**Kick-off memo: lighted wall vanity mirror**

Hotels and home buyers ask us for a two-sided make-up mirror that stays on the wall, comes close to the face and folds away. Many bathrooms have no socket by the basin, so it must also work without one. We plan 30,000 a year. It is a mid-price product: cost counts, but it must feel solid in the hand.

**Use**
- One face plain, the other a strong magnifier: what the trade sells as 10X, with a radius of 300 to 400 mm. At least 160 mm of glass shows on each face.
- White light around whichever face is in use, 200 lm leaving the mirror.
- The user turns the mirror over either way, as often as they like, and it stays lit.
- The mirror's centre comes at least 300 mm out from the wall, and the mirror can be used to the left or right of its fixing.
- One hand moves it with 8 N or less, and it stays where it is left.

**Size and strength**
- Folded: at most 85 mm off the wall, 310 mm wide and 400 mm high. The part fixed to the wall is at most 150 mm across.
- At most 1.7 kg without cells.
- Pulled fully out, it takes 25 N downwards at the mirror's mount without permanent set.

**Power**
- Ordinary cells from any shop, at least 6 hours of light a set, changed by the user with a screwdriver.
- It also runs from our existing adapter: 6 V, 1 A, 3.5 mm barrel plug. The adapter must never charge the cells.

**Surroundings**
- Damp bathroom air and daily wiping; no water jets.
- The buyer mounts it on a flat plastered or tiled wall with household tools.

Processes and suppliers are open.

The designer's answer:

## What the brief loads and limits

Three demands pull against each other: 300 mm of reach, 85 mm of folded depth, and a lit head that turns without end.

The worst load is 25 N on the stretched arm. With 275 mm from wall joint to mirror axis that is 6.9 N·m. Head and yoke, about 0.7 kg, add 1.9 N·m, and the arm a little more, so I design the wall joint for 9 N·m. The elbow, 122 mm from the mirror axis, sees about 4 N·m; I allow 5. For a firm wipe on the glass I take 50 N.

## Folding into 85 mm

One link is simplest. For 300 mm of reach from a joint 63.5 mm off the wall it must be 236.5 mm long. Folded sideways, it makes the whole 64.6 + 236.5 + 139 = 440 mm wide, against 310. So there are two links, 153 and 122 mm between axes, which fold over each other at heights 23 mm apart.

The head could fold in front of base and arm, but 47 + 21.5 + 25 = 93.5 mm is too deep before any gap. Instead it stands above the base, in the plane of the arm. Depth is then 63.5 + 12.5 = 76 mm.

Equal links would bring the wrist barrel back over the wall joint, where both need the same height. The 31 mm difference in length sets them side by side.

## Joints that hold, and let wires through

All three swing axes are upright, so weight doesn't turn them. In each, a hollow steel stem turns in a 9 mm brass bore, 7.5 mm long, with a bronze washer between the faces. A flanged hollow screw, the nipple, seats on the stem's end and squeezes a disc spring by a fixed 0.25 mm, for about 235 N. Under the spring lies a washer keyed to a flat on the stem. Of this stack only the washer rubs on the barrel, so nothing works to unscrew the nipple.

With greased friction of 0.15 a joint holds 235 × 0.15 × (7.1 + 5.5) = 440 N·mm. The wall joint has two such sets: 0.89 N·m / 0.275 m = 3.2 N at the mirror.

A single stem at the wall would see 9,000 / 43 = 209 MPa at its tapped section. I use a swivel with a stem at each end, between two barrels. Their bearings are 26.7 mm apart, so each takes 337 N, and the stems see about 28 MPa.

Pins in arc grooves limit the wall joint to 180° and elbow and wrist to 320°, so the leads never twist through a full turn. They run in a 2.8 mm sleeve through the nipples' 4.5 mm bores.

## Links and yoke

The links are 11 × 1 mm S355 tube. 9 N·m over a section modulus of 72 mm³ gives 125 MPa. Solid links and yoke would add about 0.3 kg, which breaks the mass limit, and leave no way for the wires.

The yoke is 10 × 0.8 mm tube of the same steel, bent to a radius of 131 mm. It is also the spring that keeps the head in: bent 2° closer than it sits, it presses with about 44 N. To fit the head, one pin and then the other, it is spread by some 4 mm, at about 95 N: 95 × 138 / 49 = 268 MPa, below the 355 MPa yield.

## A head that turns without end

A wire across the pivot would need a stop, or break after enough turns one way. Current therefore enters through the pivots, one pole on each side. A domed pin in the frame turns in a nylon bush in the yoke's end. The bush carries the weight; behind its mouth a sprung brass cup presses on the pin's tip with about 5 N. The yoke's 44 N on the bush flanges gives the friction that holds the tilt.

## Two mirrors and a lamp in 25 mm

A concave glass of 350 mm radius sinks 11.8 mm over its 180 mm of sight, and its back passes the head's middle by 3 mm. A full circuit board would foul it, so the board is a ring with a 130 mm hole, and the dish sinks through. Its 44 side-view LEDs, of a grade that gives 330 lm together, shine outward, and the light leaves through an opal polycarbonate band around each glass.

Two foam rings carry the board. They must be soft: 3,468 mm² at 3 kPa presses with 10 N, while 50 kPa foam would press with 173 N and bow the glass. Silicone around each glass takes the 50 N wipe over about 1,175 mm², or 0.04 MPa. A push at the rim triples that, still far below the 1 MPa or so at which silicone tears.

## Six hours from shop cells

The LEDs take 44 × 15 mA at 3.3 V = 2.2 W. A step-down converter on the board, undrawn like the LEDs, brings that to about 2.5 W, or 0.42 A at 6 V. Resistors alone would draw 0.66 A, or 4 W.

Six hours need 15 Wh. Four AA cells hold roughly half of that at this drain; four C cells hold about 17 Wh. In one line they would be 200 mm long, so they lie in two rows of two. The corners of their tray reach 63.4 mm from the centre, inside a cover of 63.8 mm, which sets the 129 mm base.

The jack has a break contact that cuts off the cells when a plug goes in. A resettable fuse guards them.

## Holding on to the wall

The two arm posts pass through the 0.8 mm steel cover and clamp a 2.5 mm backing plate inside it. The cover hangs by two bayonet slots on screws in the wall plate's rim; a third screw locks it. The wall plate has four screws. Arm and load put about 11 N·m on the wall, or some 55 N on each upper screw.

Tile, adhesive and plaster can be 30 mm thick together. A 25 mm screw would reach only 23.8 mm into the wall, 6.2 mm short of anything sound. So the screws are 70 mm long, in 60 mm nylon anchors with a long plain shaft. Only an anchor's last 30 mm spreads, and 60 - 30 = 30 mm: all of that part grips behind the plaster. The screw ends 8.8 mm beyond it.

## Making 30,000 a year

- **Cover, wall plate:** drawn from DC01 sheet, so corners are rounded and holes pierced afterwards.
- **Backing plate, contacts, washers:** stamped.
- **Barrels, swivel, bosses, posts:** turned from brass or free-cutting steel bar.
- **Arm:** silver brazed, then copper and nickel plated and lacquered. Brass barrels keep 0.2 mm of stock on bearing, floor and chamber until after brazing, so stray filler is cut away with it.
- **Nipples, pins, cups, end caps:** cold headed in ductile brass.
- **Tray, door, bushes, diffusers:** moulded, with draft and even walls.
- **Head frame:** 0.6 mm 304 strip, rolled, welded and polished. It is unplated, so its lips can be rolled over at assembly.
- **Bought:** glass, cells, switch, jack, fuse, stop pins, anchors and fasteners.

## Order of assembly

1. Braze, bore, polish and plate the arm groups.
2. Fit the cups and their leads in the yoke, and draw the leads down.
3. Close the wrist, close and cap the upper wall barrel, then close the elbow and the lower wall barrel. Draw the leads through wrist, elbow and lower barrel while each is open. Press in the other caps.
4. Bolt the arm to cover and backing plate; fit switch, knob, jack and wired tray.
5. Stack the head, roll the frame's lips, and press in bushes and pins.
6. Spring the yoke over the head and test the light through a full turn.

## Check against the brief

- **Glass in sight, 160 mm:** met, 180 mm on both faces.
- **Magnifier radius, 300 to 400 mm:** met, 350 mm.
- **Reach, 300 mm:** met, 338 mm; the wall joint swings to both sides.
- **Folded size, 85 x 310 x 400 mm:** met, 76 mm deep, 278 mm wide, 360 mm high.
- **Base, 150 mm:** met, 132 mm over a screw head.
- **Mass, 1.7 kg:** estimated 1.51 kg; to be weighed.
- **Endless turning while lit:** met by the pivot contacts; their wear is to be tested.
- **Moving force, 8 N, and staying put:** to be tested; about 1 N should tilt the head and 3 to 4 N swing the arm.
- **25 N at the mount:** links and stems hold; the links see 125 of 355 MPa, and the elbow's single stem sees 5,000 / 43 = 116 MPa, where its steel, softened by brazing, yields at about 230 MPa. The 0.8 mm cover, the 1.2 mm wall plate and the three rim screws between them aren't shown to hold: their stresses must be worked out before release. The elbow's thrust washer is to be tested: outside the stop groove it bears on a land only 1.4 mm wide, at an estimated 20 MPa.
- **200 lm:** to be tested; about 220 lm expected. An opal band commonly takes a third, so LEDs of 250 lm would leave only 167 lm. I therefore take a brighter and dearer grade, of 330 lm from the same 2.2 W: 330 × 2/3 = 220 lm, a tenth over for the guess in that third. If more than 39% is lost, it still falls short.
- **Six hours:** to be tested; about seven expected.
- **Adapter:** met, 0.42 A of 1 A, and it can't charge the cells.
- **Changing cells:** met with a screwdriver, but the base must come off the wall for new cells.
- **Mounting:** met on solid walls, behind up to 30 mm of tile and plaster, with a screwdriver and a drill. The 6 mm bit must reach 70 mm deep. The anchors' hold is to be tested. Plasterboard walls stay open: they need cavity anchors, which aren't in the model yet.
- **Damp:** to be tested. Nothing but the edge of each glass is sealed, and lacquered nickel without chromium can dull where the lacquer wears. The lamp board needs a protective coating, which is still to be specified; if the nickel dulls in the test, chromium must go over it.
- **Solid feel:** not shown; to be judged by hand on a sample.
- **Cost:** not costed; parts and labour must be priced before release.

Other trade-offs: the head is rolled shut and can't be repaired, and the yoke has no friction adjuster. A mirror that pulls out can fall on its user, so before release the wall screws and anchors must be proved by pull tests.

design.py (build123d, millimetres) builds the pieces and their assembly, and ends with product, the parts list, where each made piece names the folder of its shop programs. Its other words: bodies: what moves as one, the first standing still; joins: how the copies of a body hold; joints: a tree, each at 0 in the pose drawn; after: joints that move first; holds_by: the pair that keeps a setting, or hand, or load; stops: copies that meet at the end of a range; springs: their two ends; cables: drawn only; order: each copy with the way it comes from, and how far; show: about six seconds of the product at work; stands: false if it is held, hung or bolted down; mounted: what a wall, door or bench holds; yearly: how many are made in a year; spec: the ratings, loads, sizes and flows of such a product. Part 1 of 2:

FILE: design.py
"""Lighted two-faced wall mirror on a folding swing arm. The wall is the plane y = 0."""
from math import asin, cos, degrees, radians, sin, sqrt, tan

from build123d import *


# Base; heights are measured from the wall
COVER_T, COVER_H, SKIRT_H, LAND_H, WALL_GAP = 0.8, 47, 30, 34.5, 0.5
FACE_R, FACE_BLEND, CONE_R, LAND_R, SHOULDER_R, CONE_ANGLE = 34, 7, 51.5, 55, 58.5, 25
PLATE_R, PLATE_T, PLATE_H, PLATE_BEND, PLATE_PLAY = 63.5, 1.2, 13.5, 2.4, 0.3
WALL_SCREWS, WALL_HOLE = [(x, y) for x in (-22, 22) for y in (-42, 42)], 4.8
RIM_SCREW_ANGLES, M3, M3_CLEAR = range(61, 360, 120), 3, 3.4
RIM_SCREW_H, CLINCH_HOLE, CLINCH_D = 8, 4.2, 6.3  # M3 self-clinching nuts
TWIST, ENTRY_W = 6, 4  # bayonet slots for the first two screws: degrees of turn, and their mouth
BACKING_R, BACKING_T, LOCK_T = 32, 2.5, 0.9
POST_HOLE, BUSH_HOLE = 10.5, 8.2  # for the M10 posts, and the M8 bushes of switch and jack
BUSH_FLAT = 3.2  # from the axis to the flat that keys the switch's bush
SWITCH_HOLE_RUN = 0.4  # the switch's hole is so much longer down the slope
JACK_H = 20.5  # jack for the adapter's 3.5 mm barrel plug
SWITCH_R, SPINDLE_D, SPINDLE_H = 39.5, 4, 9
KNOB_D, KNOB_NECK_D, KNOB_FOOT, KNOB_CENTRE = 12.5, 7, 3, 6.5
KNOB_BORE_D, KNOB_BORE_L = 3.9, 8  # the spindle's knurl bites into it

# Battery tray
CELL_D, CELL_L, CELL_H, ROW_Y = 26.2, 50, 16.5, 13.3  # IEC R14 (C) cells
TRAY_WALL, TRAY_END, TRAY_RIM, TRAY_DRAFT, GUIDE_T, GUIDE_W, SLOT_PLAY = 1.6, 2, 14, 0.6, 1.8, 2.4, 0.15
TRAY_SCREWS, TRAY_BOSS_R, TRAY_FOOT = [(-20, 0), (20, 0)], 5.2, 3
DOOR_L, DOOR_BAR, DOOR_PLAY, LATCH_W, LATCH_H, LATCH_OUT = 70, 3.5, 0.1, 12, 1.5, 0.9
CONTACT_T, CONTACT_W, CONTACT_TOP, CONTACT_FOOT, CONTACT_CORNER = 0.4, 16, 5, 9, 0.5  # top and foot from the cell's axis
PIP_D, PIP_H, LUG_W, LUG_L, LUG_HOLE = 4, 1, 4, 4.5, 1.5
BARB_W, BARB_L, BARB_RISE, BARB_X, WINDOW_W, PILOT_Y = 2, 7.5, 5, 4.8, 3, 2.5
CELL_SPRING_D, CELL_SPRING_WIRE, CELL_SPRING_L, CELL_SPRING_FREE = 8.5, 0.7, 7.5, 13
FUSE_W, FUSE_H, FUSE_T, FUSE_PITCH, FUSE_WIRE, FUSE_LEG, FUSE_BACK = 8.9, 13.5, 3, 5.1, 0.5, 6.5, 4

# Swing arm
AXIS_H = 63.5
LOWER_REACH, UPPER_REACH, LINK_D, LINK_WALL = 153, 122, 11, 1
BARREL_D, BARREL_END_D, SEAM, EDGE = 21.5, 18, 0.6, 0.2
SWIVEL_L, WALL_BARREL_L, ELBOW_L, SOCKET_Z = 18, 18.5, 20, 11.2
WRIST_D, WRIST_END_D, WRIST_L, WRIST_SOCKET_Z = 19.5, 17.5, 19, 9
YOKE_BOSS_L, YOKE_BOSS_Z = 21.5, 10
CAP_D, CAP_H, CAP_RIM, CAP_SPIGOT = 15, 2, 0.6, 2.5

# Inside the swing joints
STEM_BORE, STEM_PLAY, STEM_FLAT, FLOOR = 9, 0.08, 3.9, 7.5  # the stem's plating takes up half of the play
CHAMBER_D, UPPER_ELBOW_FLOOR, YOKE_BOSS_FLOOR = 13.2, 9, 17
BRAZE_STOCK = 0.2  # left on a barrel's bearing, floor and chamber wall, and cut away after brazing with any filler that ran through
DISC_D, DISC_BORE, DISC_T, DISC_CONE, DISC_SQUEEZE = 13, 9.2, 0.4, 0.45, 0.25  # disc spring: 235 N as fitted
KEYED_T, KEYED_PLAY, FLAT_L = 0.5, 0.1, 1.5
TUBE_SEAT, BRAZE_GAP, NOTCH_D, SWIVEL_HOLE = 5.3, 0.1, 13.5, 8.5
NIPPLE_M, NIPPLE_PITCH, NIPPLE_L, NIPPLE_BORE, NIPPLE_LEAD_IN = 7, 0.75, 7, 4.5, 0.4
FLANGE_D, FLANGE_AF, FLANGE_T, TAP_DRILL, TAP_L = 12, 10, 1.5, 6.2, 8.5
NIPPLE_NECK_D, NIPPLE_NECK_L = 6, 1.5  # thread relief, so that the flange can seat
STOP_D, STOP_L, STOP_OUT, STOP_R, STOP_HOLE_D, STOP_HOLE_L, STOP_PLAY, GROOVE_DEPTH = 2.5, 10, 3, 6.7, 2.48, 7.5, 0.15, 2.7
WALL_SWING, ELBOW_SWING, WRIST_SWING, WRIST_STOP_ANGLE = 180, 320, 320, 90
WASHER_D, WASHER_PLAY = 19, 0.3
POST_M, POST_THREAD_L, POST_BORE, POST_MOUTH_D, POST_MOUTH_L = 10, 11, 5, 8, 6
POST_FOOT_D, POST_FOOT_T, RELIEF_D, RELIEF_R = 15, 2, 8.5, 1
LEAD_D, SLEEVE_D = 0.9, 2.8  # AWG 26 leads in a sleeve of 2 mm bore

# Yoke and head pivots
YOKE_R, YOKE_D = 131, 10
YOKE_WALL, YOKE_TIP, YOKE_SEAT, YOKE_HOLE, WIRE_HOLE = 0.8, 3.8, 3, 10.2, 5
YOKE_PRELOAD = 2  # degrees that the yoke is bent closer than it sits
BALL_D, NECK_D, BOSS_FACE = 16, 14, 115.5
CUP_BUSH_D, CUP_BUSH_L, JOURNAL_L, SPRING_SEAT_T, BUSH_PLAY = 10, 8.8, 2.4, 0.8, 0.2
LEAD_ROOM_D, LEAD_ROOM_L, BALL_HOLE = 6.5, 16, 8
CUP_D, CUP_T, CUP_DISH, CUP_TAIL_D, CUP_L = 6.4, 1.4, 0.6, 3.5, 7.5
BUCKET_D, BUCKET_L = 1.8, 3  # solder buckets of cup and pin
CUP_SPRING_D, CUP_SPRING_WIRE, CUP_SPRING_FREE = 6, 0.5, 8.5
PIN_D, PIN_OUT, PIN_DOME, PIN_COLLAR_D, PIN_COLLAR_T = 4, 4, 1, 6, 1
PIN_BUSH_D, PIN_BUSH_AF, PIN_BUSH_SEAT, PIN_BUSH_L, PIN_BUSH_END_D, PIN_FLANGE_D = 10, 8.6, 5.5, 9, 7, 13
CATCH_W, CATCH_H, CATCH_Z = 3, 0.4, 2  # barbs of the pin bush

# Head
HEAD_R, LIP_R, SIGHT_R = 114.3, 111, 90
HEAD_HALF, FRAME_T, FRAME_CORNER = 12.5, 0.6, 2.4
DIFFUSER_T, DIFFUSER_LIP, DIFFUSER_PLAY, GLASS_ROOM, RIB_T, RIB_H = 2.4, 1.2, 0.3, 1, 1.8, 2
GLASS_R, GLASS_T, CONCAVE_R = 93, 2, 350
FILM_R, FILM_T = 88, 0.25
BOARD_R, BOARD_BORE_R, BOARD_T, BOARD_Z, LEDS, LEAD_PAD_R = 90, 65, 1.6, 3.25, 44, 77
SPACER_R, SPACER_T, SPACER_SQUEEZE = 73, 8, 2.8
SPACER_KPA = 3  # hardness of the soft foam at 40 % (ISO 3386): about 10 N, which carries the board and leaves the glass flat

# Worked out
COVER_R = PLATE_R + PLATE_PLAY + COVER_T
BASE_Z = COVER_R + 1
BACKING_H = COVER_H - COVER_T - BACKING_T
TRAY_X = CELL_L + CONTACT_T + (CELL_SPRING_L + PIP_H) / 2
TRAY_FLOOR, SLOT_END = CELL_H + ROW_Y, CELL_H + CONTACT_FOOT
LUG_Y = CONTACT_TOP + LUG_L / 2
TRAY_Y, DOOR_H = 2 * ROW_Y + TRAY_WALL + 0.1, CELL_H - CELL_D / 2 - TRAY_WALL
DOOR_RIM = TRAY_RIM + LATCH_H + DOOR_PLAY + DOOR_BAR
NIPPLE_Z = FLOOR + KEYED_T + DISC_T + DISC_CONE - DISC_SQUEEZE
STEM_L = SEAM + NIPPLE_Z  # the nipple seats on the stem's end, which sets the squeeze of the disc spring
WALL_FACE = SWIVEL_L / 2 + SEAM
POST_Y = WALL_FACE + SOCKET_Z
POST_L = AXIS_H - COVER_H - TUBE_SEAT
WRIST_X = LOWER_REACH - UPPER_REACH
UPPER_Z = BASE_Z + 2 * SOCKET_Z + SEAM
WRIST_Z = UPPER_Z + WRIST_SOCKET_Z
YOKE_Z = WRIST_Z + SEAM + YOKE_BOSS_Z
HEAD_Z = YOKE_Z + YOKE_R + YOKE_TIP + YOKE_SEAT
ELBOW_STOP_ANGLE = ELBOW_SWING / 2
WRIST_RANGE = [WRIST_STOP_ANGLE - 180 + side * WRIST_SWING / 2 for side in (-1, 1)]
CUP_Z = PIN_OUT - CUP_DISH
CUP_SPRING_L = CUP_BUSH_L - CUP_Z - CUP_T
DIFFUSER_R, DIFFUSER_H = HEAD_R - FRAME_T - DIFFUSER_PLAY, HEAD_HALF - FRAME_T
GLASS_BACK = DIFFUSER_H - DIFFUSER_LIP - GLASS_T
OVER, TO_LEFT, TO_RIGHT = Rot(180, 0, 0), Rot(0, -90, 0), Rot(0, 90, 0)
ON_END = (Align.CENTER, Align.CENTER, Align.MIN)
HANGING = (Align.CENTER, Align.CENTER, Align.MAX)


def cone_h(r):
    """Height of the cover's sloping face."""
    return COVER_H - (r - FACE_R) * tan(radians(CONE_ANGLE))


def sag(sphere, r):
    """Depth of a spherical dish of radius r."""
    return sphere - sqrt(sphere**2 - r**2)


YOKE_LEAN = degrees(asin(WRIST_D / 4 / YOKE_R))  # each half of the boss's cross hole follows the yoke's curve
YOKE_HOLES_AT = [Pos(0, 0, YOKE_BOSS_Z - sag(YOKE_R, WRIST_D / 4) / 2) * Rot(0, side * (90 - YOKE_LEAN), 0) for side in (1, -1)]
SWITCH_AT = Pos(0, -SWITCH_R, cone_h(SWITCH_R)) * Rot(CONE_ANGLE, 0, 0)
JACK_AT = Pos(0, -COVER_R, JACK_H) * Rot(90, 0, 0)
POSTS_AT = [Pos(0, y, COVER_H) for y in (-POST_Y, POST_Y)]
BARBS_AT = [(TRAY_X + 1, 0), *[(-TRAY_X - 1, y + BARB_X) for y in (ROW_Y, -ROW_Y)]]
RIM_SCREWS_AT = [Rot(0, 0, a) * Pos(COVER_R, 0, RIM_SCREW_H) * Rot(0, 90, 0) for a in RIM_SCREW_ANGLES]
COVER_LINE = [(0, COVER_H), (FACE_R, COVER_H, FACE_BLEND), (CONE_R, cone_h(CONE_R), 2.5), (LAND_R, LAND_H, 2),
              (SHOULDER_R, LAND_H, 2.5), (COVER_R, SKIRT_H, 4), (COVER_R, WALL_GAP)]
PLATE_LINE = [(PLATE_R, PLATE_H), (PLATE_R, 0, PLATE_BEND + PLATE_T), (0, 0)]


def section(*corners):
    """Half section on the XZ plane, from corners (r, z) or (r, z, radius)."""
    with BuildSketch() as sketch:
        Polygon(*[corner[:2] for corner in corners], align=None)
        for r, z, radius in [corner for corner in corners if len(corner) == 3]:
            fillet(sketch.vertices().sort_by_distance((r, z, 0))[0], radius)
    return Plane.XZ * sketch.sketch


def sheet_section(line, thickness):
    """Half section of a pressing, from the corners of its outer face."""
    with BuildSketch() as sketch:
        with BuildLine():
            FilletPolyline(*[corner[:2] for corner in line], radius=[corner[2] for corner in line[1:-1]])
            offset(amount=thickness, side=Side.RIGHT)
        make_face()
    return Plane.XZ * sketch.sketch


def barrel_section(face_d, belly_d, end_d, length):
    """Half section of a barrel, from its joint face at z = 0, with both edges broken."""
    with BuildSketch() as sketch:
        with BuildLine():
            ThreePointArc((face_d / 2, EDGE), (belly_d / 2, length / 2), (end_d / 2, length - EDGE))
            Polyline((end_d / 2, length - EDGE), (end_d / 2 - EDGE, length), (0, length), (0, 0),
                     (face_d / 2 - EDGE, 0), (face_d / 2, EDGE))
        make_face()
    return Plane.XZ * sketch.sketch


def dome_section(z):
    """Half section of the dome on a barrel's end."""
    with BuildSketch() as sketch:
        with BuildLine():
            Polyline((0, z + CAP_H), (0, z), (CAP_D / 2, z), (CAP_D / 2, z + CAP_RIM))
            TangentArc((0, z + CAP_H), (CAP_D / 2, z + CAP_RIM), tangent=(1, 0))
        make_face()
    return Plane.XZ * sketch.sketch


def dish_section(sphere, r, thickness, rim=0):
    """Half section of a dish that sinks from z = 0; the rim of its hollow face is ground flat."""
    depth = sag(sphere, r)
    edge = (r + rim, sag(sphere, r + rim) - depth)
    with BuildSketch() as sketch:
        with BuildLine():
            TangentArc((0, -depth), edge, tangent=(1, 0))
            TangentArc((0, thickness - depth), (r, thickness), tangent=(1, 0))
            Line((0, -depth), (0, thickness - depth))
            Polyline(edge, *[(r + rim, thickness)] * bool(rim), (r, thickness))
        make_face()
    return Plane.XZ * sketch.sketch


def d_shape(d, flat):
    """A circle with a flat toward +x, so far from its centre."""
    with BuildSketch() as sketch:
        Circle(d / 2)
        split(bisect_by=Plane.YZ.offset(flat), keep=Keep.BOTTOM)
    return sketch.sketch


def ring(outside, bore, height):
    with BuildPart() as part:
        with BuildSketch():
            Circle(outside / 2)
            Circle(bore / 2, mode=Mode.SUBTRACT)
        extrude(amount=height)
    return part.part


def drilled(d, depth):
    """A blind hole down from z = 0, with the drill's point."""
    with BuildPart() as part:
        revolve(section((0, 0), (0, -depth - d / 2 / tan(radians(59))), (d / 2, -depth), (d / 2, 0)), Axis.Z)
    return part.part


def stem(floor_z):
    """A joint's stem down from z = 0, with the flat for the keyed washer, and its tapped wire way, open up to floor_z."""
    r = (STEM_BORE - STEM_PLAY) / 2
    with BuildPart() as outside:
        revolve(section((0, 0), (0, -STEM_L), (r - 0.2, -STEM_L), (r, 0.2 - STEM_L), (r, 0)), Axis.Z)
        with Locations((STEM_FLAT + r, 0, -STEM_L)):
            Box(2 * r, 2 * r, FLAT_L, align=ON_END, mode=Mode.SUBTRACT)
    with BuildPart() as way:
        with Locations((0, 0, -STEM_L)):
            Cylinder(NIPPLE_M / 2, TAP_L, align=ON_END)
            Cylinder(TAP_DRILL / 2, STEM_L + floor_z, align=ON_END)
    return outside.part, way.part


def stop_hole(angle):
    return Rot(0, 0, angle) * Pos(STOP_R, 0, 0) * OVER * drilled(STOP_HOLE_D, STOP_HOLE_L)


def link_socket(z):
    """Braze socket toward +x. It breaks into the barrel's chamber, which opens the tube's whole bore to the leads."""
    with BuildPart() as part:
        with Locations(Plane.YZ.offset(TUBE_SEAT) * Pos(0, z)):
            Cylinder((LINK_D + BRAZE_GAP) / 2, BARREL_D / 2, align=ON_END)
    return part.part


def notch(z):
    """Keeps the end of a link or post clear of the chamber of the barrel whose axis crosses at z."""
    with BuildPart() as part:
        with Locations(Pos(0, 0, z) * TO_RIGHT):
            Cylinder(NOTCH_D / 2, 2 * LINK_D)
    return part.part


def bored_barrel(outline, length, socket_z, swing, groove_at):
    """A barrel with the bearing for a stem, the nipple's chamber and the stop groove."""
    with BuildPart() as part:
        revolve(outline, Axis.Z)
        Cylinder(STEM_BORE / 2, FLOOR, align=ON_END, mode=Mode.SUBTRACT)
        with Locations((0, 0, FLOOR)):
            Cylinder(CHAMBER_D / 2, length, align=ON_END, mode=Mode.SUBTRACT)
        add(link_socket(socket_z), mode=Mode.SUBTRACT)
        with BuildSketch():
            for r in (STOP_R - STOP_PLAY, STOP_R + STOP_PLAY):
                SlotArc(Edge.make_circle(r, start_angle=groove_at - swing / 2, end_angle=groove_at + swing / 2), STOP_D)
        extrude(amount=GROOVE_DEPTH, dir=(0, 0, 1), mode=Mode.SUBTRACT)
    return part.part


# ---- Base

def bayonet():
    """An L-shaped slot from a rim screw's place to the cover's rim, which lies toward +x."""
    run = COVER_R * sin(radians(TWIST))
    with BuildSketch() as sketch:
        SlotArc(Edge.make_line((0, 0), (0, -run)), M3_CLEAR)
        SlotArc(Edge.make_line(((ENTRY_W - M3_CLEAR) / 2, -run), (RIM_SCREW_H, -run)), ENTRY_W)
    return sketch.sketch


def switch_hole():
    """The switch's D-hole at mid-thickness. It is punched along the draw, and lengthened so that the bush passes square to the cone."""
    with BuildSketch() as sketch:
        SlotCenterToCenter(SWITCH_HOLE_RUN, BUSH_HOLE, rotation=90)
        split(bisect_by=Plane.YZ.offset(BUSH_FLAT + 0.1), keep=Keep.BOTTOM)
    return sketch.sketch


def make_base_cover():
    with BuildPart() as part:
        revolve(sheet_section(COVER_LINE, COVER_T), Axis.Z)
        with Locations(*POSTS_AT):
            Cylinder(POST_HOLE / 2, 4, mode=Mode.SUBTRACT)
        with Locations(JACK_AT):
            Cylinder(BUSH_HOLE / 2, 4, mode=Mode.SUBTRACT)
        extrude(SWITCH_AT * Pos(0, 0, -COVER_T / 2) * switch_hole(), amount=2, dir=(0, 0, 1), both=True, mode=Mode.SUBTRACT)
        for place in RIM_SCREWS_AT[:2]:  # the base hangs by these slots while the third screw is out
            extrude(place * bayonet(), amount=3, both=True, mode=Mode.SUBTRACT)
        with Locations(RIM_SCREWS_AT[2]):
            Cylinder(M3_CLEAR / 2, 4, mode=Mode.SUBTRACT)
    return part.part


def make_wall_plate():
    with BuildPart() as part:
        revolve(sheet_section(PLATE_LINE, PLATE_T), Axis.Z)
        with Locations(*WALL_SCREWS):
            Hole(WALL_HOLE / 2)
        with Locations(*RIM_SCREWS_AT):
            Cylinder(CLINCH_HOLE / 2, 8, mode=Mode.SUBTRACT)
    return part.part


def make_backing_plate():
    with BuildPart() as part:
        with BuildSketch():
            Circle(BACKING_R)
            with Locations((0, POST_Y), (0, -POST_Y)):
                Circle(POST_HOLE / 2, mode=Mode.SUBTRACT)
        extrude(amount=BACKING_T)
        with Locations(*TRAY_SCREWS):
            Hole(M3 / 2)
    return part.part


def trough(share):
    """The room for two rows of cells, grown by a share of the tray's walls."""
    grow = share * TRAY_WALL
    w, floor, r, lean = TRAY_Y - TRAY_WALL + grow, TRAY_FLOOR + grow, CELL_D / 2 + grow, 0.2
    with BuildPart() as part:
        extrude(Rot(0, 0, 90) * section((-w, TRAY_RIM), (w, TRAY_RIM), (w - lean, floor, r), (lean - w, floor, r)),
                amount=TRAY_X + share * TRAY_END, both=True)
        draft(part.faces().filter_by(Axis.X), Plane.XY.offset(SLOT_END), TRAY_DRAFT)
    return part.part


def barb_windows():
    """Openings in the tray's end walls, in which the contacts' barbs catch."""
    with BuildPart() as part:
        with BuildSketch(Plane.XY.offset(CELL_H - 2 * SLOT_PLAY)):
            with Locations(*BARBS_AT):
                Rectangle(2 * TRAY_END, WINDOW_W)
        extrude(amount=CELL_D, taper=-0.6)
        add(trough(0), mode=Mode.SUBTRACT)
    return part.part

def make_battery_tray():
    edge = ROW_Y + CONTACT_W / 2
    with BuildPart() as part:
        add(trough(1))
        with BuildSketch(Plane.XY.offset(TRAY_FLOOR)):  # screw bosses
            with Locations(*TRAY_SCREWS):
                Circle(TRAY_BOSS_R)
        extrude(amount=BACKING_H - TRAY_FLOOR, taper=1)
        with BuildSketch(Plane.XY.offset(TRAY_RIM)):  # latches of the door
            Rectangle(LATCH_W, 2 * (TRAY_Y + LATCH_OUT))
        extrude(amount=LATCH_H, taper=1)
        add([trough(0), barb_windows()], mode=Mode.SUBTRACT)
        with BuildSketch(Plane.XY.offset(TRAY_FLOOR)):
            with Locations(*TRAY_SCREWS):
                Circle(TRAY_BOSS_R - TRAY_WALL)
        extrude(amount=BACKING_H - TRAY_FOOT - TRAY_FLOOR, taper=1, mode=Mode.SUBTRACT)
        with Locations(*TRAY_SCREWS):
            Hole(M3_CLEAR / 2)
        with BuildSketch(Plane.XY.offset(TRAY_RIM)):  # guides of the contacts
            with Locations(*[(x, side * y) for x, y in ((TRAY_X, edge), (-TRAY_X, edge), (-TRAY_X, edge - CONTACT_W)) for side in (1, -1)]):
                Rectangle(2 * GUIDE_T, GUIDE_W)
        guides = extrude(amount=TRAY_FLOOR - TRAY_RIM, taper=-TRAY_DRAFT, mode=Mode.PRIVATE)
        add(guides & trough(0.5))
        flare, back = (SLOT_END - TRAY_RIM) * tan(radians(TRAY_DRAFT)), TRAY_X - CONTACT_T - SLOT_PLAY  # slots of the contacts
        slot = section((TRAY_X + flare, TRAY_RIM), (TRAY_X, SLOT_END), (back, SLOT_END), (back - flare, TRAY_RIM))
        extrude(slot, amount=edge + SLOT_PLAY, both=True, mode=Mode.SUBTRACT)
        for y in (ROW_Y, -ROW_Y):
            extrude(Pos(0, y) * Rot(0, 0, 180) * slot, amount=CONTACT_W / 2 + SLOT_PLAY, both=True, mode=Mode.SUBTRACT)
    return part.part


def door_room():
    """The room between the door's skirts, which have a lead-in of 20 degrees for the tray's latches."""
    y, lean, lead = TRAY_Y + DOOR_PLAY, 0.15, DOOR_BAR - 1
    half = [(y - lean, DOOR_H + TRAY_WALL, 0.8), (y, DOOR_RIM - lead), (y + lead * tan(radians(20)), DOOR_RIM)]
    with BuildPart() as part:
        extrude(Rot(0, 0, 90) * section(*half, *[(-y, *rest) for y, *rest in half[::-1]]), amount=DOOR_L, both=True)
    return part.part

def make_battery_door():
    """A channel that snaps over the tray and keeps the cells in while the base is off the wall."""
    y = TRAY_Y + DOOR_PLAY + TRAY_WALL
    with BuildPart() as part:
        with BuildSketch(Plane.XY.offset(DOOR_RIM)):
            Rectangle(DOOR_L, 2 * y)
        extrude(amount=DOOR_H - DOOR_RIM, taper=TRAY_DRAFT)
        fillet(part.edges().filter_by(Axis.X).group_by(Axis.Z)[0], 2)
        add(door_room(), mode=Mode.SUBTRACT)
        with BuildSketch(Plane.XY.offset(DOOR_RIM - DOOR_BAR)):  # windows for the latches, open through the back
            with Locations((0, y), (0, -y)):
                Rectangle(LATCH_W + 4 * DOOR_PLAY, 4 * TRAY_WALL)
        extrude(amount=-DOOR_RIM, taper=-TRAY_DRAFT, mode=Mode.SUBTRACT)
    return part.part


def contact(outline, pips, barb_x):
    """A contact plate. Its embossed pips meet a cell's cap or seat a spring; its lanced barb springs into a window of the tray."""
    with BuildPart() as part:
        extrude(outline, amount=CONTACT_T)
        for z, mode in ((CONTACT_T, Mode.ADD), (0, Mode.SUBTRACT)):
            with Locations(*[(x, 0, z) for x in pips]):
                Cone(PIP_D / 2 + PIP_H, PIP_D / 2, PIP_H, align=ON_END, mode=mode)
        for rise, mode in ((0, Mode.SUBTRACT), (BARB_RISE, Mode.ADD)):
            with Locations(Pos(barb_x, -BARB_L, CONTACT_T / 2) * Rot(-rise, 0, 0)):
                Box(BARB_W, BARB_L, CONTACT_T, align=(Align.CENTER, Align.MIN, Align.CENTER), mode=mode)
    return part.part


def make_bridge_contact():
    with BuildSketch() as outline:
        with Locations((0, (CONTACT_TOP - CONTACT_FOOT) / 2)):
            RectangleRounded(2 * ROW_Y + CONTACT_W, CONTACT_TOP + CONTACT_FOOT, CONTACT_CORNER)
        with Locations((0, PILOT_Y)):
            Circle(LUG_HOLE / 2, mode=Mode.SUBTRACT)
    return contact(outline.sketch, (ROW_Y, -ROW_Y), 0)


def make_end_contact():
    with BuildSketch() as outline:
        with Locations((0, (CONTACT_TOP - CONTACT_FOOT) / 2)):
            Rectangle(CONTACT_W, CONTACT_TOP + CONTACT_FOOT)
        with Locations((0, LUG_Y)):
            Rectangle(LUG_W, LUG_L)
        fillet(outline.vertices(), CONTACT_CORNER)
        with Locations((0, LUG_Y)):
            Circle(LUG_HOLE / 2, mode=Mode.SUBTRACT)
    return contact(outline.sketch, (0,), -BARB_X)


def make_cell_spring():
    return ring(CELL_SPRING_D, CELL_SPRING_D - 2 * CELL_SPRING_WIRE, CELL_SPRING_L)


def make_knob():
    with BuildPart() as part:
        Cone(KNOB_NECK_D / 2, KNOB_NECK_D / 2 + 0.3, KNOB_CENTRE, align=ON_END)
        with Locations((0, 0, KNOB_CENTRE)):
            Sphere(KNOB_D / 2)
        add(OVER * drilled(KNOB_BORE_D, KNOB_BORE_L), mode=Mode.SUBTRACT)
    return part.part


# ---- Swing arm

def make_post():
    r, bore = POST_M / 2, POST_BORE / 2
    with BuildPart() as part:
        with BuildSketch(Plane.XZ):
            Polygon((bore, -POST_THREAD_L), (r - 0.7, -POST_THREAD_L), (r, 0.7 - POST_THREAD_L), (r, -RELIEF_R), (RELIEF_D / 2 + RELIEF_R, 0),
                    (POST_FOOT_D / 2, 0), (POST_FOOT_D / 2, POST_FOOT_T - EDGE), (POST_FOOT_D / 2 - EDGE, POST_FOOT_T),
                    (LINK_D / 2, POST_FOOT_T), (LINK_D / 2, POST_L), (bore, POST_L), align=None)
            with Locations((RELIEF_D / 2 + RELIEF_R, -RELIEF_R)):
                Circle(RELIEF_R, mode=Mode.SUBTRACT)
        revolve(axis=Axis.Z)
        add([Pos(0, 0, POST_L) * drilled(POST_MOUTH_D, POST_MOUTH_L), notch(POST_L + TUBE_SEAT)], mode=Mode.SUBTRACT)
    return part.part


def tapered(length):
    """Half section of a barrel that is widest at its joint face."""
    return barrel_section(BARREL_D, (3 * BARREL_D + BARREL_END_D) / 4, BARREL_END_D, length)


def make_wall_barrel():
    return bored_barrel(tapered(WALL_BARREL_L), WALL_BARREL_L, SOCKET_Z, WALL_SWING, 0)


def make_wall_swivel():
    outside, way = stem(SWIVEL_L / 2)
    with BuildPart() as part:
        Cylinder(BARREL_D / 2, SWIVEL_L, align=ON_END)
        chamfer(part.edges().filter_by(GeomType.CIRCLE), EDGE)
        with Locations(Pos(), Pos(0, 0, SWIVEL_L) * OVER):
            add(outside)
            add([way, stop_hole(180)], mode=Mode.SUBTRACT)
        add(link_socket(SWIVEL_L / 2), mode=Mode.SUBTRACT)
        with Locations(Pos(TUBE_SEAT, 0, SWIVEL_L / 2) * TO_RIGHT):  # the link's bore runs on into the wire way
            add(drilled(SWIVEL_HOLE, TUBE_SEAT / 2), mode=Mode.SUBTRACT)
    return part.part


def link_tube(reach):
    with BuildPart() as part:
        add(ring(LINK_D, LINK_D - 2 * LINK_WALL, reach - 2 * TUBE_SEAT))
        add([notch(-TUBE_SEAT), notch(reach - TUBE_SEAT)], mode=Mode.SUBTRACT)
    return part.part


def make_lower_link():
    return link_tube(LOWER_REACH)


def make_upper_link():
    return link_tube(UPPER_REACH)


def make_lower_elbow():
    return bored_barrel(tapered(ELBOW_L), ELBOW_L, SOCKET_Z, ELBOW_SWING, 0)


def make_upper_elbow():
    outside, way = stem(UPPER_ELBOW_FLOOR)
    with BuildPart() as part:
        revolve(tapered(ELBOW_L), Axis.Z)
        add(outside)
        with Locations((0, 0, UPPER_ELBOW_FLOOR)):
            Cylinder(CHAMBER_D / 2, ELBOW_L, align=ON_END, mode=Mode.SUBTRACT)
        add([way, link_socket(SOCKET_Z), stop_hole(-ELBOW_STOP_ANGLE)], mode=Mode.SUBTRACT)
    return part.part


def make_wrist_barrel():
    outline = barrel_section(WRIST_D, BARREL_D, WRIST_END_D, WRIST_L)
    return bored_barrel(outline, WRIST_L, WRIST_SOCKET_Z, WRIST_SWING, 180)


def yoke_boss_section():
    return barrel_section(WRIST_D, WRIST_D - 0.4, BARREL_END_D, YOKE_BOSS_L)


def make_yoke_boss():
    outside, way = stem(YOKE_BOSS_FLOOR)
    with BuildPart() as part:
        revolve(yoke_boss_section(), Axis.Z)
        add(outside)
        with Locations((0, 0, YOKE_BOSS_FLOOR)):
            Cylinder(CHAMBER_D / 2, YOKE_BOSS_L, align=ON_END, mode=Mode.SUBTRACT)
        add([way, stop_hole(-WRIST_STOP_ANGLE)], mode=Mode.SUBTRACT)
        with BuildPart(mode=Mode.SUBTRACT):
            with Locations(YOKE_HOLES_AT[0]):
                Cylinder(YOKE_HOLE / 2, 2 * WRIST_D)
            split(bisect_by=Plane.YZ)
            mirror(about=Plane.YZ)
    return part.part


def make_nipple():
    """A hollow screw. The leads leave it over a rounded mouth; a forked driver turns it by two flats."""
    r, bore, neck = NIPPLE_M / 2, NIPPLE_BORE / 2, NIPPLE_NECK_D / 2
    with BuildPart() as part:
        revolve(section((bore, FLANGE_T, FLANGE_T), (bore, NIPPLE_LEAD_IN - NIPPLE_L), (bore + NIPPLE_LEAD_IN, -NIPPLE_L),
                        (r - 0.5, -NIPPLE_L), (r, 0.5 - NIPPLE_L), (r, -NIPPLE_NECK_L), (neck, -NIPPLE_NECK_L), (neck, 0),
                        (FLANGE_D / 2, 0), (FLANGE_D / 2, FLANGE_T, 0.3)), Axis.Z)
        Box(FLANGE_AF, 2 * FLANGE_D, 2 * FLANGE_D, mode=Mode.INTERSECT)
    return part.part


def make_disc_spring():
    """Drawn at its free height, so that it stands into the nipple's flange by its squeeze."""
    with BuildPart() as part:
        revolve(section((DISC_BORE / 2, DISC_CONE), (DISC_D / 2, 0), (DISC_D / 2, DISC_T), (DISC_BORE / 2, DISC_CONE + DISC_T)), Axis.Z)
    return part.part


def keyed_hole():
    return d_shape(STEM_BORE + KEYED_PLAY, STEM_FLAT + KEYED_PLAY)


def make_keyed_washer():
    """Turns with the stem and rubs on the barrel, so that spring and nipple neither rub nor carry torque."""
    with BuildPart() as part:
        with BuildSketch():
            Circle(DISC_D / 2)
            add(keyed_hole(), mode=Mode.SUBTRACT)
        extrude(amount=KEYED_T)
    return part.part


def make_thrust_washer():
    with BuildPart() as part:
        add(ring(WASHER_D, STEM_BORE + WASHER_PLAY, SEAM))
        with Locations((STOP_R, 0)):
            Hole((STOP_D + WASHER_PLAY) / 2)
    return part.part


def make_end_cap():
    r = CHAMBER_D / 2 + 0.045
    with BuildPart() as part:  # the spigot's knurl is drawn smooth
        revolve(dome_section(0), Axis.Z)
        revolve(section((0, 0), (0, -CAP_SPIGOT), (r - 0.3, -CAP_SPIGOT), (r, 0.5 - CAP_SPIGOT), (r, 0)), Axis.Z)
    return part.part


# ---- Yoke

def make_yoke():
    with BuildPart() as part:
        with BuildLine(Plane.XZ) as path:
            Line((-YOKE_R, YOKE_R + YOKE_TIP), (-YOKE_R, YOKE_R))
            ThreePointArc((-YOKE_R, YOKE_R), (0, 0), (YOKE_R, YOKE_R))
            Line((YOKE_R, YOKE_R), (YOKE_R, YOKE_R + YOKE_TIP))
        with BuildSketch(Plane.XY.offset(YOKE_R + YOKE_TIP)):
            with Locations((-YOKE_R, 0)):
                Circle(YOKE_D / 2)
                Circle(YOKE_D / 2 - YOKE_WALL, mode=Mode.SUBTRACT)
        sweep(path=path.line)
        Hole(WIRE_HOLE / 2, YOKE_D)  # through both walls, inside the boss
    return part.part


def make_pivot_boss():
    centre = YOKE_R - BOSS_FACE
    with BuildPart() as part:
        Cylinder(NECK_D / 2, centre, align=ON_END)
        chamfer(part.edges().sort_by(Axis.Z)[0], EDGE)
        with Locations((0, 0, centre)):
            Sphere(BALL_D / 2)
        Cylinder(CUP_BUSH_D / 2, CUP_BUSH_L + SPRING_SEAT_T, align=ON_END, mode=Mode.SUBTRACT)
        add(OVER * drilled(LEAD_ROOM_D, LEAD_ROOM_L), mode=Mode.SUBTRACT)
        with Locations(Plane.YZ * Pos(0, centre)):  # socket for the yoke, toward +x
            with Locations((0, 0, YOKE_SEAT)):
                Cylinder((YOKE_D + BRAZE_GAP) / 2, BALL_D, align=ON_END, mode=Mode.SUBTRACT)
            Cylinder(BALL_HOLE / 2, YOKE_SEAT, align=ON_END, mode=Mode.SUBTRACT)
    return part.part


def make_cup_bush():
    """Its mouth is the pivot pin's bearing, and keeps the cup in while the head is out."""
    r, journal, bore, lean = CUP_BUSH_D / 2 - 0.05, (PIN_D + BUSH_PLAY) / 2, (CUP_D + BUSH_PLAY) / 2, 0.08
    with BuildPart() as part:  # the mouth lies back from the boss's face
        revolve(section((journal, BUSH_PLAY), (r - lean, BUSH_PLAY), (r, CUP_BUSH_L), (bore + lean, CUP_BUSH_L),
                        (bore, JOURNAL_L), (journal, JOURNAL_L)), Axis.Z)
    return part.part


def make_contact_cup():
    """Its dish is flatter than the pin's dome: they touch on the axis only, so the head's turning doesn't twist the lead."""
    dish, r, tail, bucket = (PIN_D + BUSH_PLAY) / 2, CUP_D / 2, CUP_TAIL_D / 2, BUCKET_D / 2
    with BuildPart() as part:
        with BuildSketch(Plane.XZ):
            with BuildLine():
                TangentArc((0, CUP_DISH), (dish, 0), tangent=(1, 0))
                Polyline((dish, 0), (r, 0), (r, CUP_T), (tail, CUP_T), (tail, CUP_L), (bucket, CUP_L),
                         (bucket, CUP_L - BUCKET_L), (0, CUP_L - BUCKET_L), (0, CUP_DISH))
            make_face()
        revolve(axis=Axis.Z)
    return part.part


def make_cup_spring():
    return ring(CUP_SPRING_D, CUP_SPRING_D - 2 * CUP_SPRING_WIRE, CUP_SPRING_L)


# ---- Head

def make_pivot_pin():
    r, collar, seat, bucket = PIN_D / 2, PIN_COLLAR_D / 2, BUSH_PLAY + PIN_COLLAR_T, BUCKET_D / 2
    with BuildPart() as part:  # the knurl behind the collar is drawn smooth
        with BuildSketch(Plane.XZ):
            with BuildLine():
                TangentArc((0, PIN_OUT), (r, PIN_OUT - PIN_DOME), tangent=(1, 0))
                Polyline((r, PIN_OUT - PIN_DOME), (r, -BUSH_PLAY), (collar, -BUSH_PLAY), (collar, -seat), (r, -seat),
                         (r, 0.3 - PIN_BUSH_L), (r - 0.3, -PIN_BUSH_L), (bucket, -PIN_BUSH_L),
                         (bucket, BUCKET_L - PIN_BUSH_L), (0, BUCKET_L - PIN_BUSH_L), (0, PIN_OUT))
            make_face()
        revolve(axis=Axis.Z)
    return part.part


def double_d(oversize=0):
    """Outline of the pin bush's shank; the flats key it to the frame."""
    with BuildSketch() as sketch:
        Circle((PIN_BUSH_D + oversize) / 2)
        Rectangle(2 * PIN_BUSH_D, PIN_BUSH_AF + oversize, mode=Mode.INTERSECT)
    return sketch.sketch


def bush_seats(oversize=0):
    return extrude(Plane.YZ * double_d(oversize), amount=HEAD_R + 1, both=True, mode=Mode.PRIVATE)


def catch_windows():
    """Openings in the pin bush's flange, through which its barbs are moulded."""
    with BuildPart() as part:
        with Locations(*[(0, side * (PIN_BUSH_AF / 2 + 0.4)) for side in (1, -1)]):
            Box(CATCH_W, 1, CATCH_Z, align=HANGING)
    return part.part


def make_pin_bush():
    flat = PIN_BUSH_AF / 2 - 0.1
    catch = section((flat, -CATCH_Z), (flat, -PIN_BUSH_SEAT), (flat + CATCH_H, -CATCH_Z - 0.6), (flat + CATCH_H, -CATCH_Z))
    with BuildPart() as part:
        Cylinder(PIN_FLANGE_D / 2, BOSS_FACE - HEAD_R, align=HANGING)
        extrude(double_d(-0.2), amount=-PIN_BUSH_SEAT)
        Cone(PIN_BUSH_END_D / 2 - 0.1, PIN_BUSH_END_D / 2 + 0.1, PIN_BUSH_L, align=HANGING)
        for angle in (90, -90):
            extrude(Rot(0, 0, angle) * catch, amount=CATCH_W / 2, both=True)
        add(catch_windows(), mode=Mode.SUBTRACT)
        CounterBoreHole(PIN_D / 2 - 0.03, (PIN_COLLAR_D + BUSH_PLAY) / 2, BUSH_PLAY + PIN_COLLAR_T)
    return part.part


def make_frame():
    line = [(LIP_R, HEAD_HALF), (HEAD_R, HEAD_HALF, FRAME_CORNER), (HEAD_R, -HEAD_HALF, FRAME_CORNER), (LIP_R, -HEAD_HALF)]
    with BuildPart() as part:
        revolve(sheet_section(line, FRAME_T), Axis.Z)
        add(bush_seats(), mode=Mode.SUBTRACT)
    return part.part


def make_diffuser():
    """It carries a glass, which is bedded in silicone between the lip and a rib."""
    r, under, seat, rebate, lean = DIFFUSER_R, DIFFUSER_H - DIFFUSER_T, DIFFUSER_H - DIFFUSER_LIP, GLASS_R + GLASS_ROOM, 0.15
    with BuildPart() as part:
        revolve(section((r, 0), (r - lean, DIFFUSER_H, FRAME_CORNER - FRAME_T), (SIGHT_R, DIFFUSER_H), (SIGHT_R, seat),
                        (rebate, seat, 0.5), (rebate + lean / 2, under - RIB_H), (rebate + RIB_T - lean / 2, under - RIB_H),
                        (rebate + RIB_T, under, 0.5), (r - DIFFUSER_T - lean, under, 1), (r - DIFFUSER_T, 0)), Axis.Z)
        add(bush_seats(1), mode=Mode.SUBTRACT)
    return part.part


def make_flat_mirror():
    with BuildPart() as part:
        Cylinder(GLASS_R, GLASS_T, align=ON_END)
    return part.part


def make_concave_mirror():
    with BuildPart() as part:
        revolve(dish_section(CONCAVE_R, SIGHT_R, GLASS_T, GLASS_R - SIGHT_R), Axis.Z)
    return part.part


def make_flat_reflector():
    return ring(2 * FILM_R, 2 * BOARD_BORE_R, FILM_T)


def make_dished_reflector():
    with BuildPart() as part:
        revolve(dish_section(CONCAVE_R, FILM_R, FILM_T), Axis.Z)
    return part.part


def make_spacer():
    return ring(2 * SPACER_R, 2 * BOARD_BORE_R, SPACER_T)


def make_lamp_board():
    return ring(2 * BOARD_R, 2 * BOARD_BORE_R, BOARD_T)


# ---- Bought parts

def pan_screw(d, length, head_d, head_h):
    with BuildPart() as part:
        revolve(section((0, -length), (d / 2 - 0.35, -length), (d / 2, 0.35 - length), (d / 2, 0), (head_d / 2, 0),
                        (head_d / 2, head_h, head_h * 0.55), (0, head_h)), Axis.Z)
        with Locations((0, 0, head_h), Pos(0, 0, head_h) * Rot(0, 0, 90)):
            Box(d, d / 5, head_h / 2, align=HANGING, mode=Mode.SUBTRACT)
    return part.part

def hex_nut(d, flats, height):
    with BuildPart() as part:
        with BuildSketch():
            RegularPolygon(flats / 2, 6, major_radius=False)
            Circle(d / 2, mode=Mode.SUBTRACT)
        extrude(amount=height)
    return part.part


def make_stop_pin():
    with BuildPart() as part:
        Cylinder(STOP_D / 2, STOP_L, align=ON_END)
        chamfer(part.edges().filter_by(GeomType.CIRCLE), 0.2)
    return part.part


def make_clinch_nut():
    with BuildPart() as part:
        Cylinder(CLINCH_D / 2, 1.5, align=ON_END)
        Cylinder(CLINCH_HOLE / 2, 0.9, align=HANGING)
        Hole(M3 / 2)
    return part.part


def make_grommet():
    """Pushed into the lower post, where it grips the sleeve of the leads."""
    r, bore = POST_BORE / 2 + 0.1, SLEEVE_D / 2 - 0.05
    with BuildPart() as part:
        revolve(section((bore, 5), (bore, -1.5), (4, -1.5, 0.5), (4, 0), (r, 0), (r, 4), (r - 0.3, 5)), Axis.Z)
    return part.part


def make_fuse():
    """Radial resettable fuse; one leg is cranked, and its foot lies across the lug of the plus contact."""
    r = FUSE_WIRE / 2
    with BuildPart() as part:
        with BuildSketch(Plane.XY.offset(-FUSE_BACK)):
            with Locations((FUSE_PITCH / 2, -FUSE_LEG - FUSE_H / 2)):
                RectangleRounded(FUSE_W, FUSE_H, 1)
        extrude(amount=FUSE_T / 2, both=True)
        for leg in ([(0, -FUSE_LEG, -FUSE_BACK), (0, 0, -FUSE_BACK), (0, 0, -r), (-LUG_W - 0.5, 0, -r)],
                    [(FUSE_PITCH, -FUSE_LEG, -FUSE_BACK), (FUSE_PITCH, 0, -FUSE_BACK), (FUSE_PITCH + 2, 0, -FUSE_BACK)]):
            with BuildLine() as path:
                FilletPolyline(*leg, radius=FUSE_WIRE)
            with BuildSketch(Plane(leg[0], z_dir=(0, 1, 0))):
                Circle(r)
            sweep(path=path.line)
    return part.part


def make_cell():
    with BuildPart() as part:
        Cylinder(CELL_D / 2, CELL_L - 1.5, align=ON_END)
        Cylinder(3.5, CELL_L, align=ON_END)
    return part.part

def make_switch_body():
    with BuildPart() as part:
        revolve(section((0, -13), (6, -13), (6, -1), (4, -1), (4, 2.5), (SPINDLE_D / 2 + 0.05, 2.5),
                        (SPINDLE_D / 2 + 0.05, -6), (0, -6)), Axis.Z)
        with Locations((BUSH_FLAT + 1, 0, -1)):  # the bush's flat
            Box(2, 8, 4, align=ON_END, mode=Mode.SUBTRACT)
        with Locations((3, 0, -13), (-3, 0, -13)):  # solder lugs
            Box(0.5, 2.5, 3, align=HANGING)
    return part.part


def make_switch_spindle():
    with BuildPart() as part:
        with Locations((0, 0, -6)):
            Cylinder(SPINDLE_D / 2, SPINDLE_H + 6, align=ON_END)
    return part.part


def make_jack():
    with BuildPart() as part:
        revolve(section((0, -11), (3.3, -11), (3.3, -7), (4, -7), (4, 0), (5, 0), (5, 1), (1.9, 1), (1.9, -8),
                        (0.65, -8), (0.65, 0), (0, 0)), Axis.Z)
        with Locations(*[(x, 0, -11) for x in (-2.2, 0, 2.2)]):  # break contact, centre pin, sleeve
            Box(0.4, 2, 3, align=HANGING)
    return part.part


# ---- Places
UP, DOWN, LEFT, RIGHT, FRONT, BACK = [0, 0, 1], [0, 0, -1], [-1, 0, 0], [1, 0, 0], [0, -1, 0], [0, 1, 0]
BASE = Pos(0, 0, BASE_Z) * Rot(90, 0, 0)
HEAD = Pos(WRIST_X, -AXIS_H, HEAD_Z) * Rot(90, 0, 0)
# The joint faces of the bored barrels: z runs into the barrel, x along its link or post
WALL_LOW = Pos(0, -AXIS_H, BASE_Z - WALL_FACE) * Rot(0, 0, 90) * OVER
WALL_HIGH = Pos(0, -AXIS_H, BASE_Z + WALL_FACE) * Rot(0, 0, 90)
ELBOW = Pos(LOWER_REACH, -AXIS_H, BASE_Z + SOCKET_Z) * Rot(0, 0, 180) * OVER
WRIST = Pos(WRIST_X, -AXIS_H, WRIST_Z) * OVER
JOINTS = [WALL_LOW, WALL_HIGH, ELBOW, WRIST]
STOPS = [place * Rot(0, 0, angle) for place, angle in zip(JOINTS, (-90, 90, ELBOW_STOP_ANGLE, WRIST_STOP_ANGLE))]
FLATS = [place * Rot(0, 0, angle) for place, angle in zip(JOINTS, (90, -90, 0, 0))]
UPPER_ELBOW = ELBOW * Pos(0, 0, -SEAM) * OVER
YOKE_BOSS = Pos(WRIST_X, -AXIS_H, WRIST_Z + SEAM)
CAPS = [place * Pos(0, 0, z) for place, z in zip([*JOINTS, UPPER_ELBOW, YOKE_BOSS], (WALL_BARREL_L, WALL_BARREL_L, ELBOW_L, WRIST_L, ELBOW_L, YOKE_BOSS_L))]
PIVOTS = [Pos(WRIST_X, -AXIS_H, HEAD_Z) * Rot(0, 0, a) * Pos(BOSS_FACE, 0, 0) * TO_RIGHT for a in (0, 180)]
POSTS = [BASE * place * Rot(0, 0, 90) for place in POSTS_AT]
BRIDGE = BASE * Pos(TRAY_X, 0, CELL_H) * TO_LEFT * Rot(0, 0, 90)
ENDS = [BASE * Pos(-TRAY_X, y, CELL_H) * TO_RIGHT * Rot(0, 0, -90) for y in (ROW_Y, -ROW_Y)]  # plus, minus
FUSE = ENDS[0] * Pos(LUG_W / 2 + 0.5, LUG_Y + LUG_HOLE - 0.2)
CELL_SPRINGS = [BRIDGE * Pos(ROW_Y, 0, CONTACT_T), ENDS[1] * Pos(0, 0, CONTACT_T)]
SWITCH, JACK = BASE * SWITCH_AT, BASE * JACK_AT
BOARD = HEAD * Pos(0, 0, BOARD_Z) * OVER


def at(place, x=0, y=0, z=0):
    return list((place * Pos(x, y, z)).position)


def way(place, x=0, y=0, z=1):
    return list((place * Pos(x, y, z)).position - place.position)


def step(body, place, point, heading):
    return [body, at(place, *point), way(place, *heading)]


def arm_run(side):
    """The way from behind the lower post to the yoke, for the lead on one side (1 or -1) or their sleeve (0).
    Between each nipple and its link or post the leads lie in an open loop, without twist at mid-swing."""
    o = side * LEAD_D / 2

    def through(place, socket_z, outer, inner):
        top = socket_z + (LINK_D - SLEEVE_D) / 2 - 2
        return [step(outer, place, (BARREL_D / 2 + 3, o, socket_z), (-1, 0, 0)), step(outer, place, (5, o, top), (-1, 0, 0)),
                step(inner, place, (0, o, NIPPLE_Z), (0, 0, -1)), step(inner, place, (0, o, -SEAM - 4), (0, 0, -1))]

    return [["base", [o, POST_THREAD_L + 2 - COVER_H, BASE_Z - POST_Y], FRONT], *through(WALL_LOW, SOCKET_Z, "base", "lower arm"),
            ["lower arm", [TUBE_SEAT, o - AXIS_H, BASE_Z], RIGHT], *through(ELBOW, SOCKET_Z, "lower arm", "upper arm"),
            step("upper arm", UPPER_ELBOW, (0, -o, UPPER_ELBOW_FLOOR - 1), (0, 0, 1)),
            step("upper arm", UPPER_ELBOW, (TUBE_SEAT, -o, SOCKET_Z + 2), (1, 0, 0)), *through(WRIST, WRIST_SOCKET_Z, "upper arm", "yoke")]


def arm_lead(side):
    """A lead's run through the arm and one half of the yoke to its contact cup; side 1 is the right one."""
    return [*arm_run(side),
            *[["yoke", [WRIST_X + side * YOKE_R * sin(radians(a)), -AXIS_H, YOKE_Z + YOKE_R * (1 - cos(radians(a)))],
               [side * cos(radians(a)), 0, sin(radians(a))]] for a in (2, 15, 30, 45, 60, 75, 90)],
            step("yoke", PIVOTS[side < 0], (0, 0, CUP_Z + CUP_L), (0, 0, -1)),
            step("yoke", PIVOTS[side < 0], (0, 0, CUP_Z + CUP_L - BUCKET_L), (0, 0, -1))]


def cell_lead(start, lug, h):
    """Round the tray's corner at height h, clear of the wall plate's flange, to a lug of the jack."""
    return [*start, step("base", BASE, (-TRAY_X - 3.5, -ROW_Y - 3, h), (0, -1, 0.3)), step("base", BASE, (-TRAY_X + 2, -28, h + 2), (1, -1, 0)),
            step("base", BASE, (-30, -36, h - 2), (1, -0.3, 0)), step("base", JACK, (lug, 0, -14), (0, 0, 1))]


def head_lead(side):
    """From a pin to the board, with the slack that lets it be soldered to the pin outside the frame."""
    return [step("head", PIVOTS[side < 0], (0, 0, BUCKET_L - PIN_BUSH_L), (0, 0, -1)),
            step("head", PIVOTS[side < 0], (0, 0, -PIN_BUSH_L - 2), (0, 0, -1)),
            step("head", BOARD, (side * (LEAD_PAD_R + 7), 10, BOARD_T + 3), (-side * 0.3, 1, 0)),
            step("head", BOARD, (side * (LEAD_PAD_R - 2), 14, BOARD_T + 3), (0, -1, 0)),
            step("head", BOARD, (side * LEAD_PAD_R, 0, BOARD_T), (0, 0, -1))]


def made(material, finish, **words):
    return {"material": material, "finish": finish, **words}


def thread(male, d, pitch, start, end):
    return {"male": male, "d": d, "pitch": pitch, "from": [0, 0, start], "to": [0, 0, end]}


def copies(piece, *numbers):
    return [f"{piece}-{n}" for n in numbers]


def on_stem(n):
    return [f"{piece}-{n}" for piece in ("Stop pin", "Thrust washer", "Keyed washer", "Disc spring", "Nipple")]


def in_boss(n):
    return [f"{piece}-{n}" for piece in ("Pivot boss", "Spring seat", "Cup spring", "Contact cup", "Cup bush")]


def put(names, source=None, travel=30, **words):
    return {"put": names.split(", "), **({"from": source, "travel": travel} if source else {}), **words}


def close_joint(n, barrel, source):
    """Stop pin and thrust washer go on the stem, then the barrel, then keyed washer, disc spring and nipple."""
    return [put(piece, source) for piece in (*on_stem(n)[:2], barrel, *on_stem(n)[2:])]


if __name__ == "__main__":
    wall_barrel, post, nipple, thrust_washer = make_wall_barrel(), make_post(), make_nipple(), make_thrust_washer()
    end_cap, stop_pin, pivot_boss, cup_bush = make_end_cap(), make_stop_pin(), make_pivot_boss(), make_cup_bush()
    contact_cup, cup_spring, pivot_pin, pin_bush = make_contact_cup(), make_cup_spring(), make_pivot_pin(), make_pin_bush()
    diffuser, spacer, end_contact, cell_spring, cell = make_diffuser(), make_spacer(), make_end_contact(), make_cell_spring(), make_cell()
    wall_screw, m3_screw, clinch_nut = pan_screw(4.2, 70, 8, 3.5), pan_screw(M3, 5, 5.6, 2.4), make_clinch_nut()
    anchor, post_nut, lock_washer = ring(6, 3.2, 60), hex_nut(POST_M, 16, 5), ring(18, 10.5, LOCK_T)  # without ribs and teeth
    keyed_washer, disc_spring, spring_seat = make_keyed_washer(), make_disc_spring(), ring(9, 4.3, SPRING_SEAT_T)
    assembly = Compound(children=[
        BASE * make_base_cover(),  # Base cover-1
        BASE * make_wall_plate(),  # Wall plate-1
        *[BASE * Pos(x, y, PLATE_T) * wall_screw for x, y in WALL_SCREWS],  # Wall screw
        *[BASE * Pos(x, y, 0) * OVER * anchor for x, y in WALL_SCREWS],  # Wall anchor
        *[BASE * place * m3_screw for place in RIM_SCREWS_AT],  # Rim screw
        *[BASE * place * Pos(0, 0, PLATE_R - PLATE_T - COVER_R - 0.05) * OVER * clinch_nut for place in RIM_SCREWS_AT],  # Rim nut
        BASE * Pos(0, 0, BACKING_H) * make_backing_plate(),  # Backing plate-1
        *[place * post for place in POSTS],  # Post
        *[place * OVER * Pos(0, 0, COVER_T + BACKING_T) * lock_washer for place in POSTS],  # Lock washer
        *[place * OVER * Pos(0, 0, COVER_T + BACKING_T + LOCK_T) * Rot(0, 0, 30) * post_nut for place in POSTS],  # Post nut
        POSTS[0] * Pos(0, 0, -POST_THREAD_L) * make_grommet(),  # Grommet-1
        BASE * make_battery_tray(),  # Battery tray-1
        *[BASE * Pos(x, y, BACKING_H - TRAY_FOOT) * OVER * m3_screw for x, y in TRAY_SCREWS],  # Tray screw
        BASE * make_battery_door(),  # Battery door-1
        BRIDGE * make_bridge_contact(),  # Bridge contact-1
        *[place * end_contact for place in ENDS],  # End contact
        FUSE * make_fuse(),  # Fuse-1
        *[place * cell_spring for place in CELL_SPRINGS],  # Cell spring
        *[place * Pos(0, 0, CELL_SPRING_L + n * CELL_L) * cell for place in CELL_SPRINGS for n in (0, 1)],  # Cell
        SWITCH * make_switch_body(),  # Switch body-1
        SWITCH * make_switch_spindle(),  # Switch spindle-1
        SWITCH * ring(11, 8, 2),  # Switch nut-1
        SWITCH * Pos(0, 0, KNOB_FOOT) * make_knob(),  # Knob-1
        JACK * make_jack(),  # Jack-1
        JACK * Pos(0, 0, -COVER_T - 0.25) * OVER * hex_nut(8, 10, 2),  # Jack nut-1
        *[place * wall_barrel for place in (WALL_LOW, WALL_HIGH)],  # Wall barrel
        Pos(0, -AXIS_H, BASE_Z - SWIVEL_L / 2) * make_wall_swivel(),  # Wall swivel-1
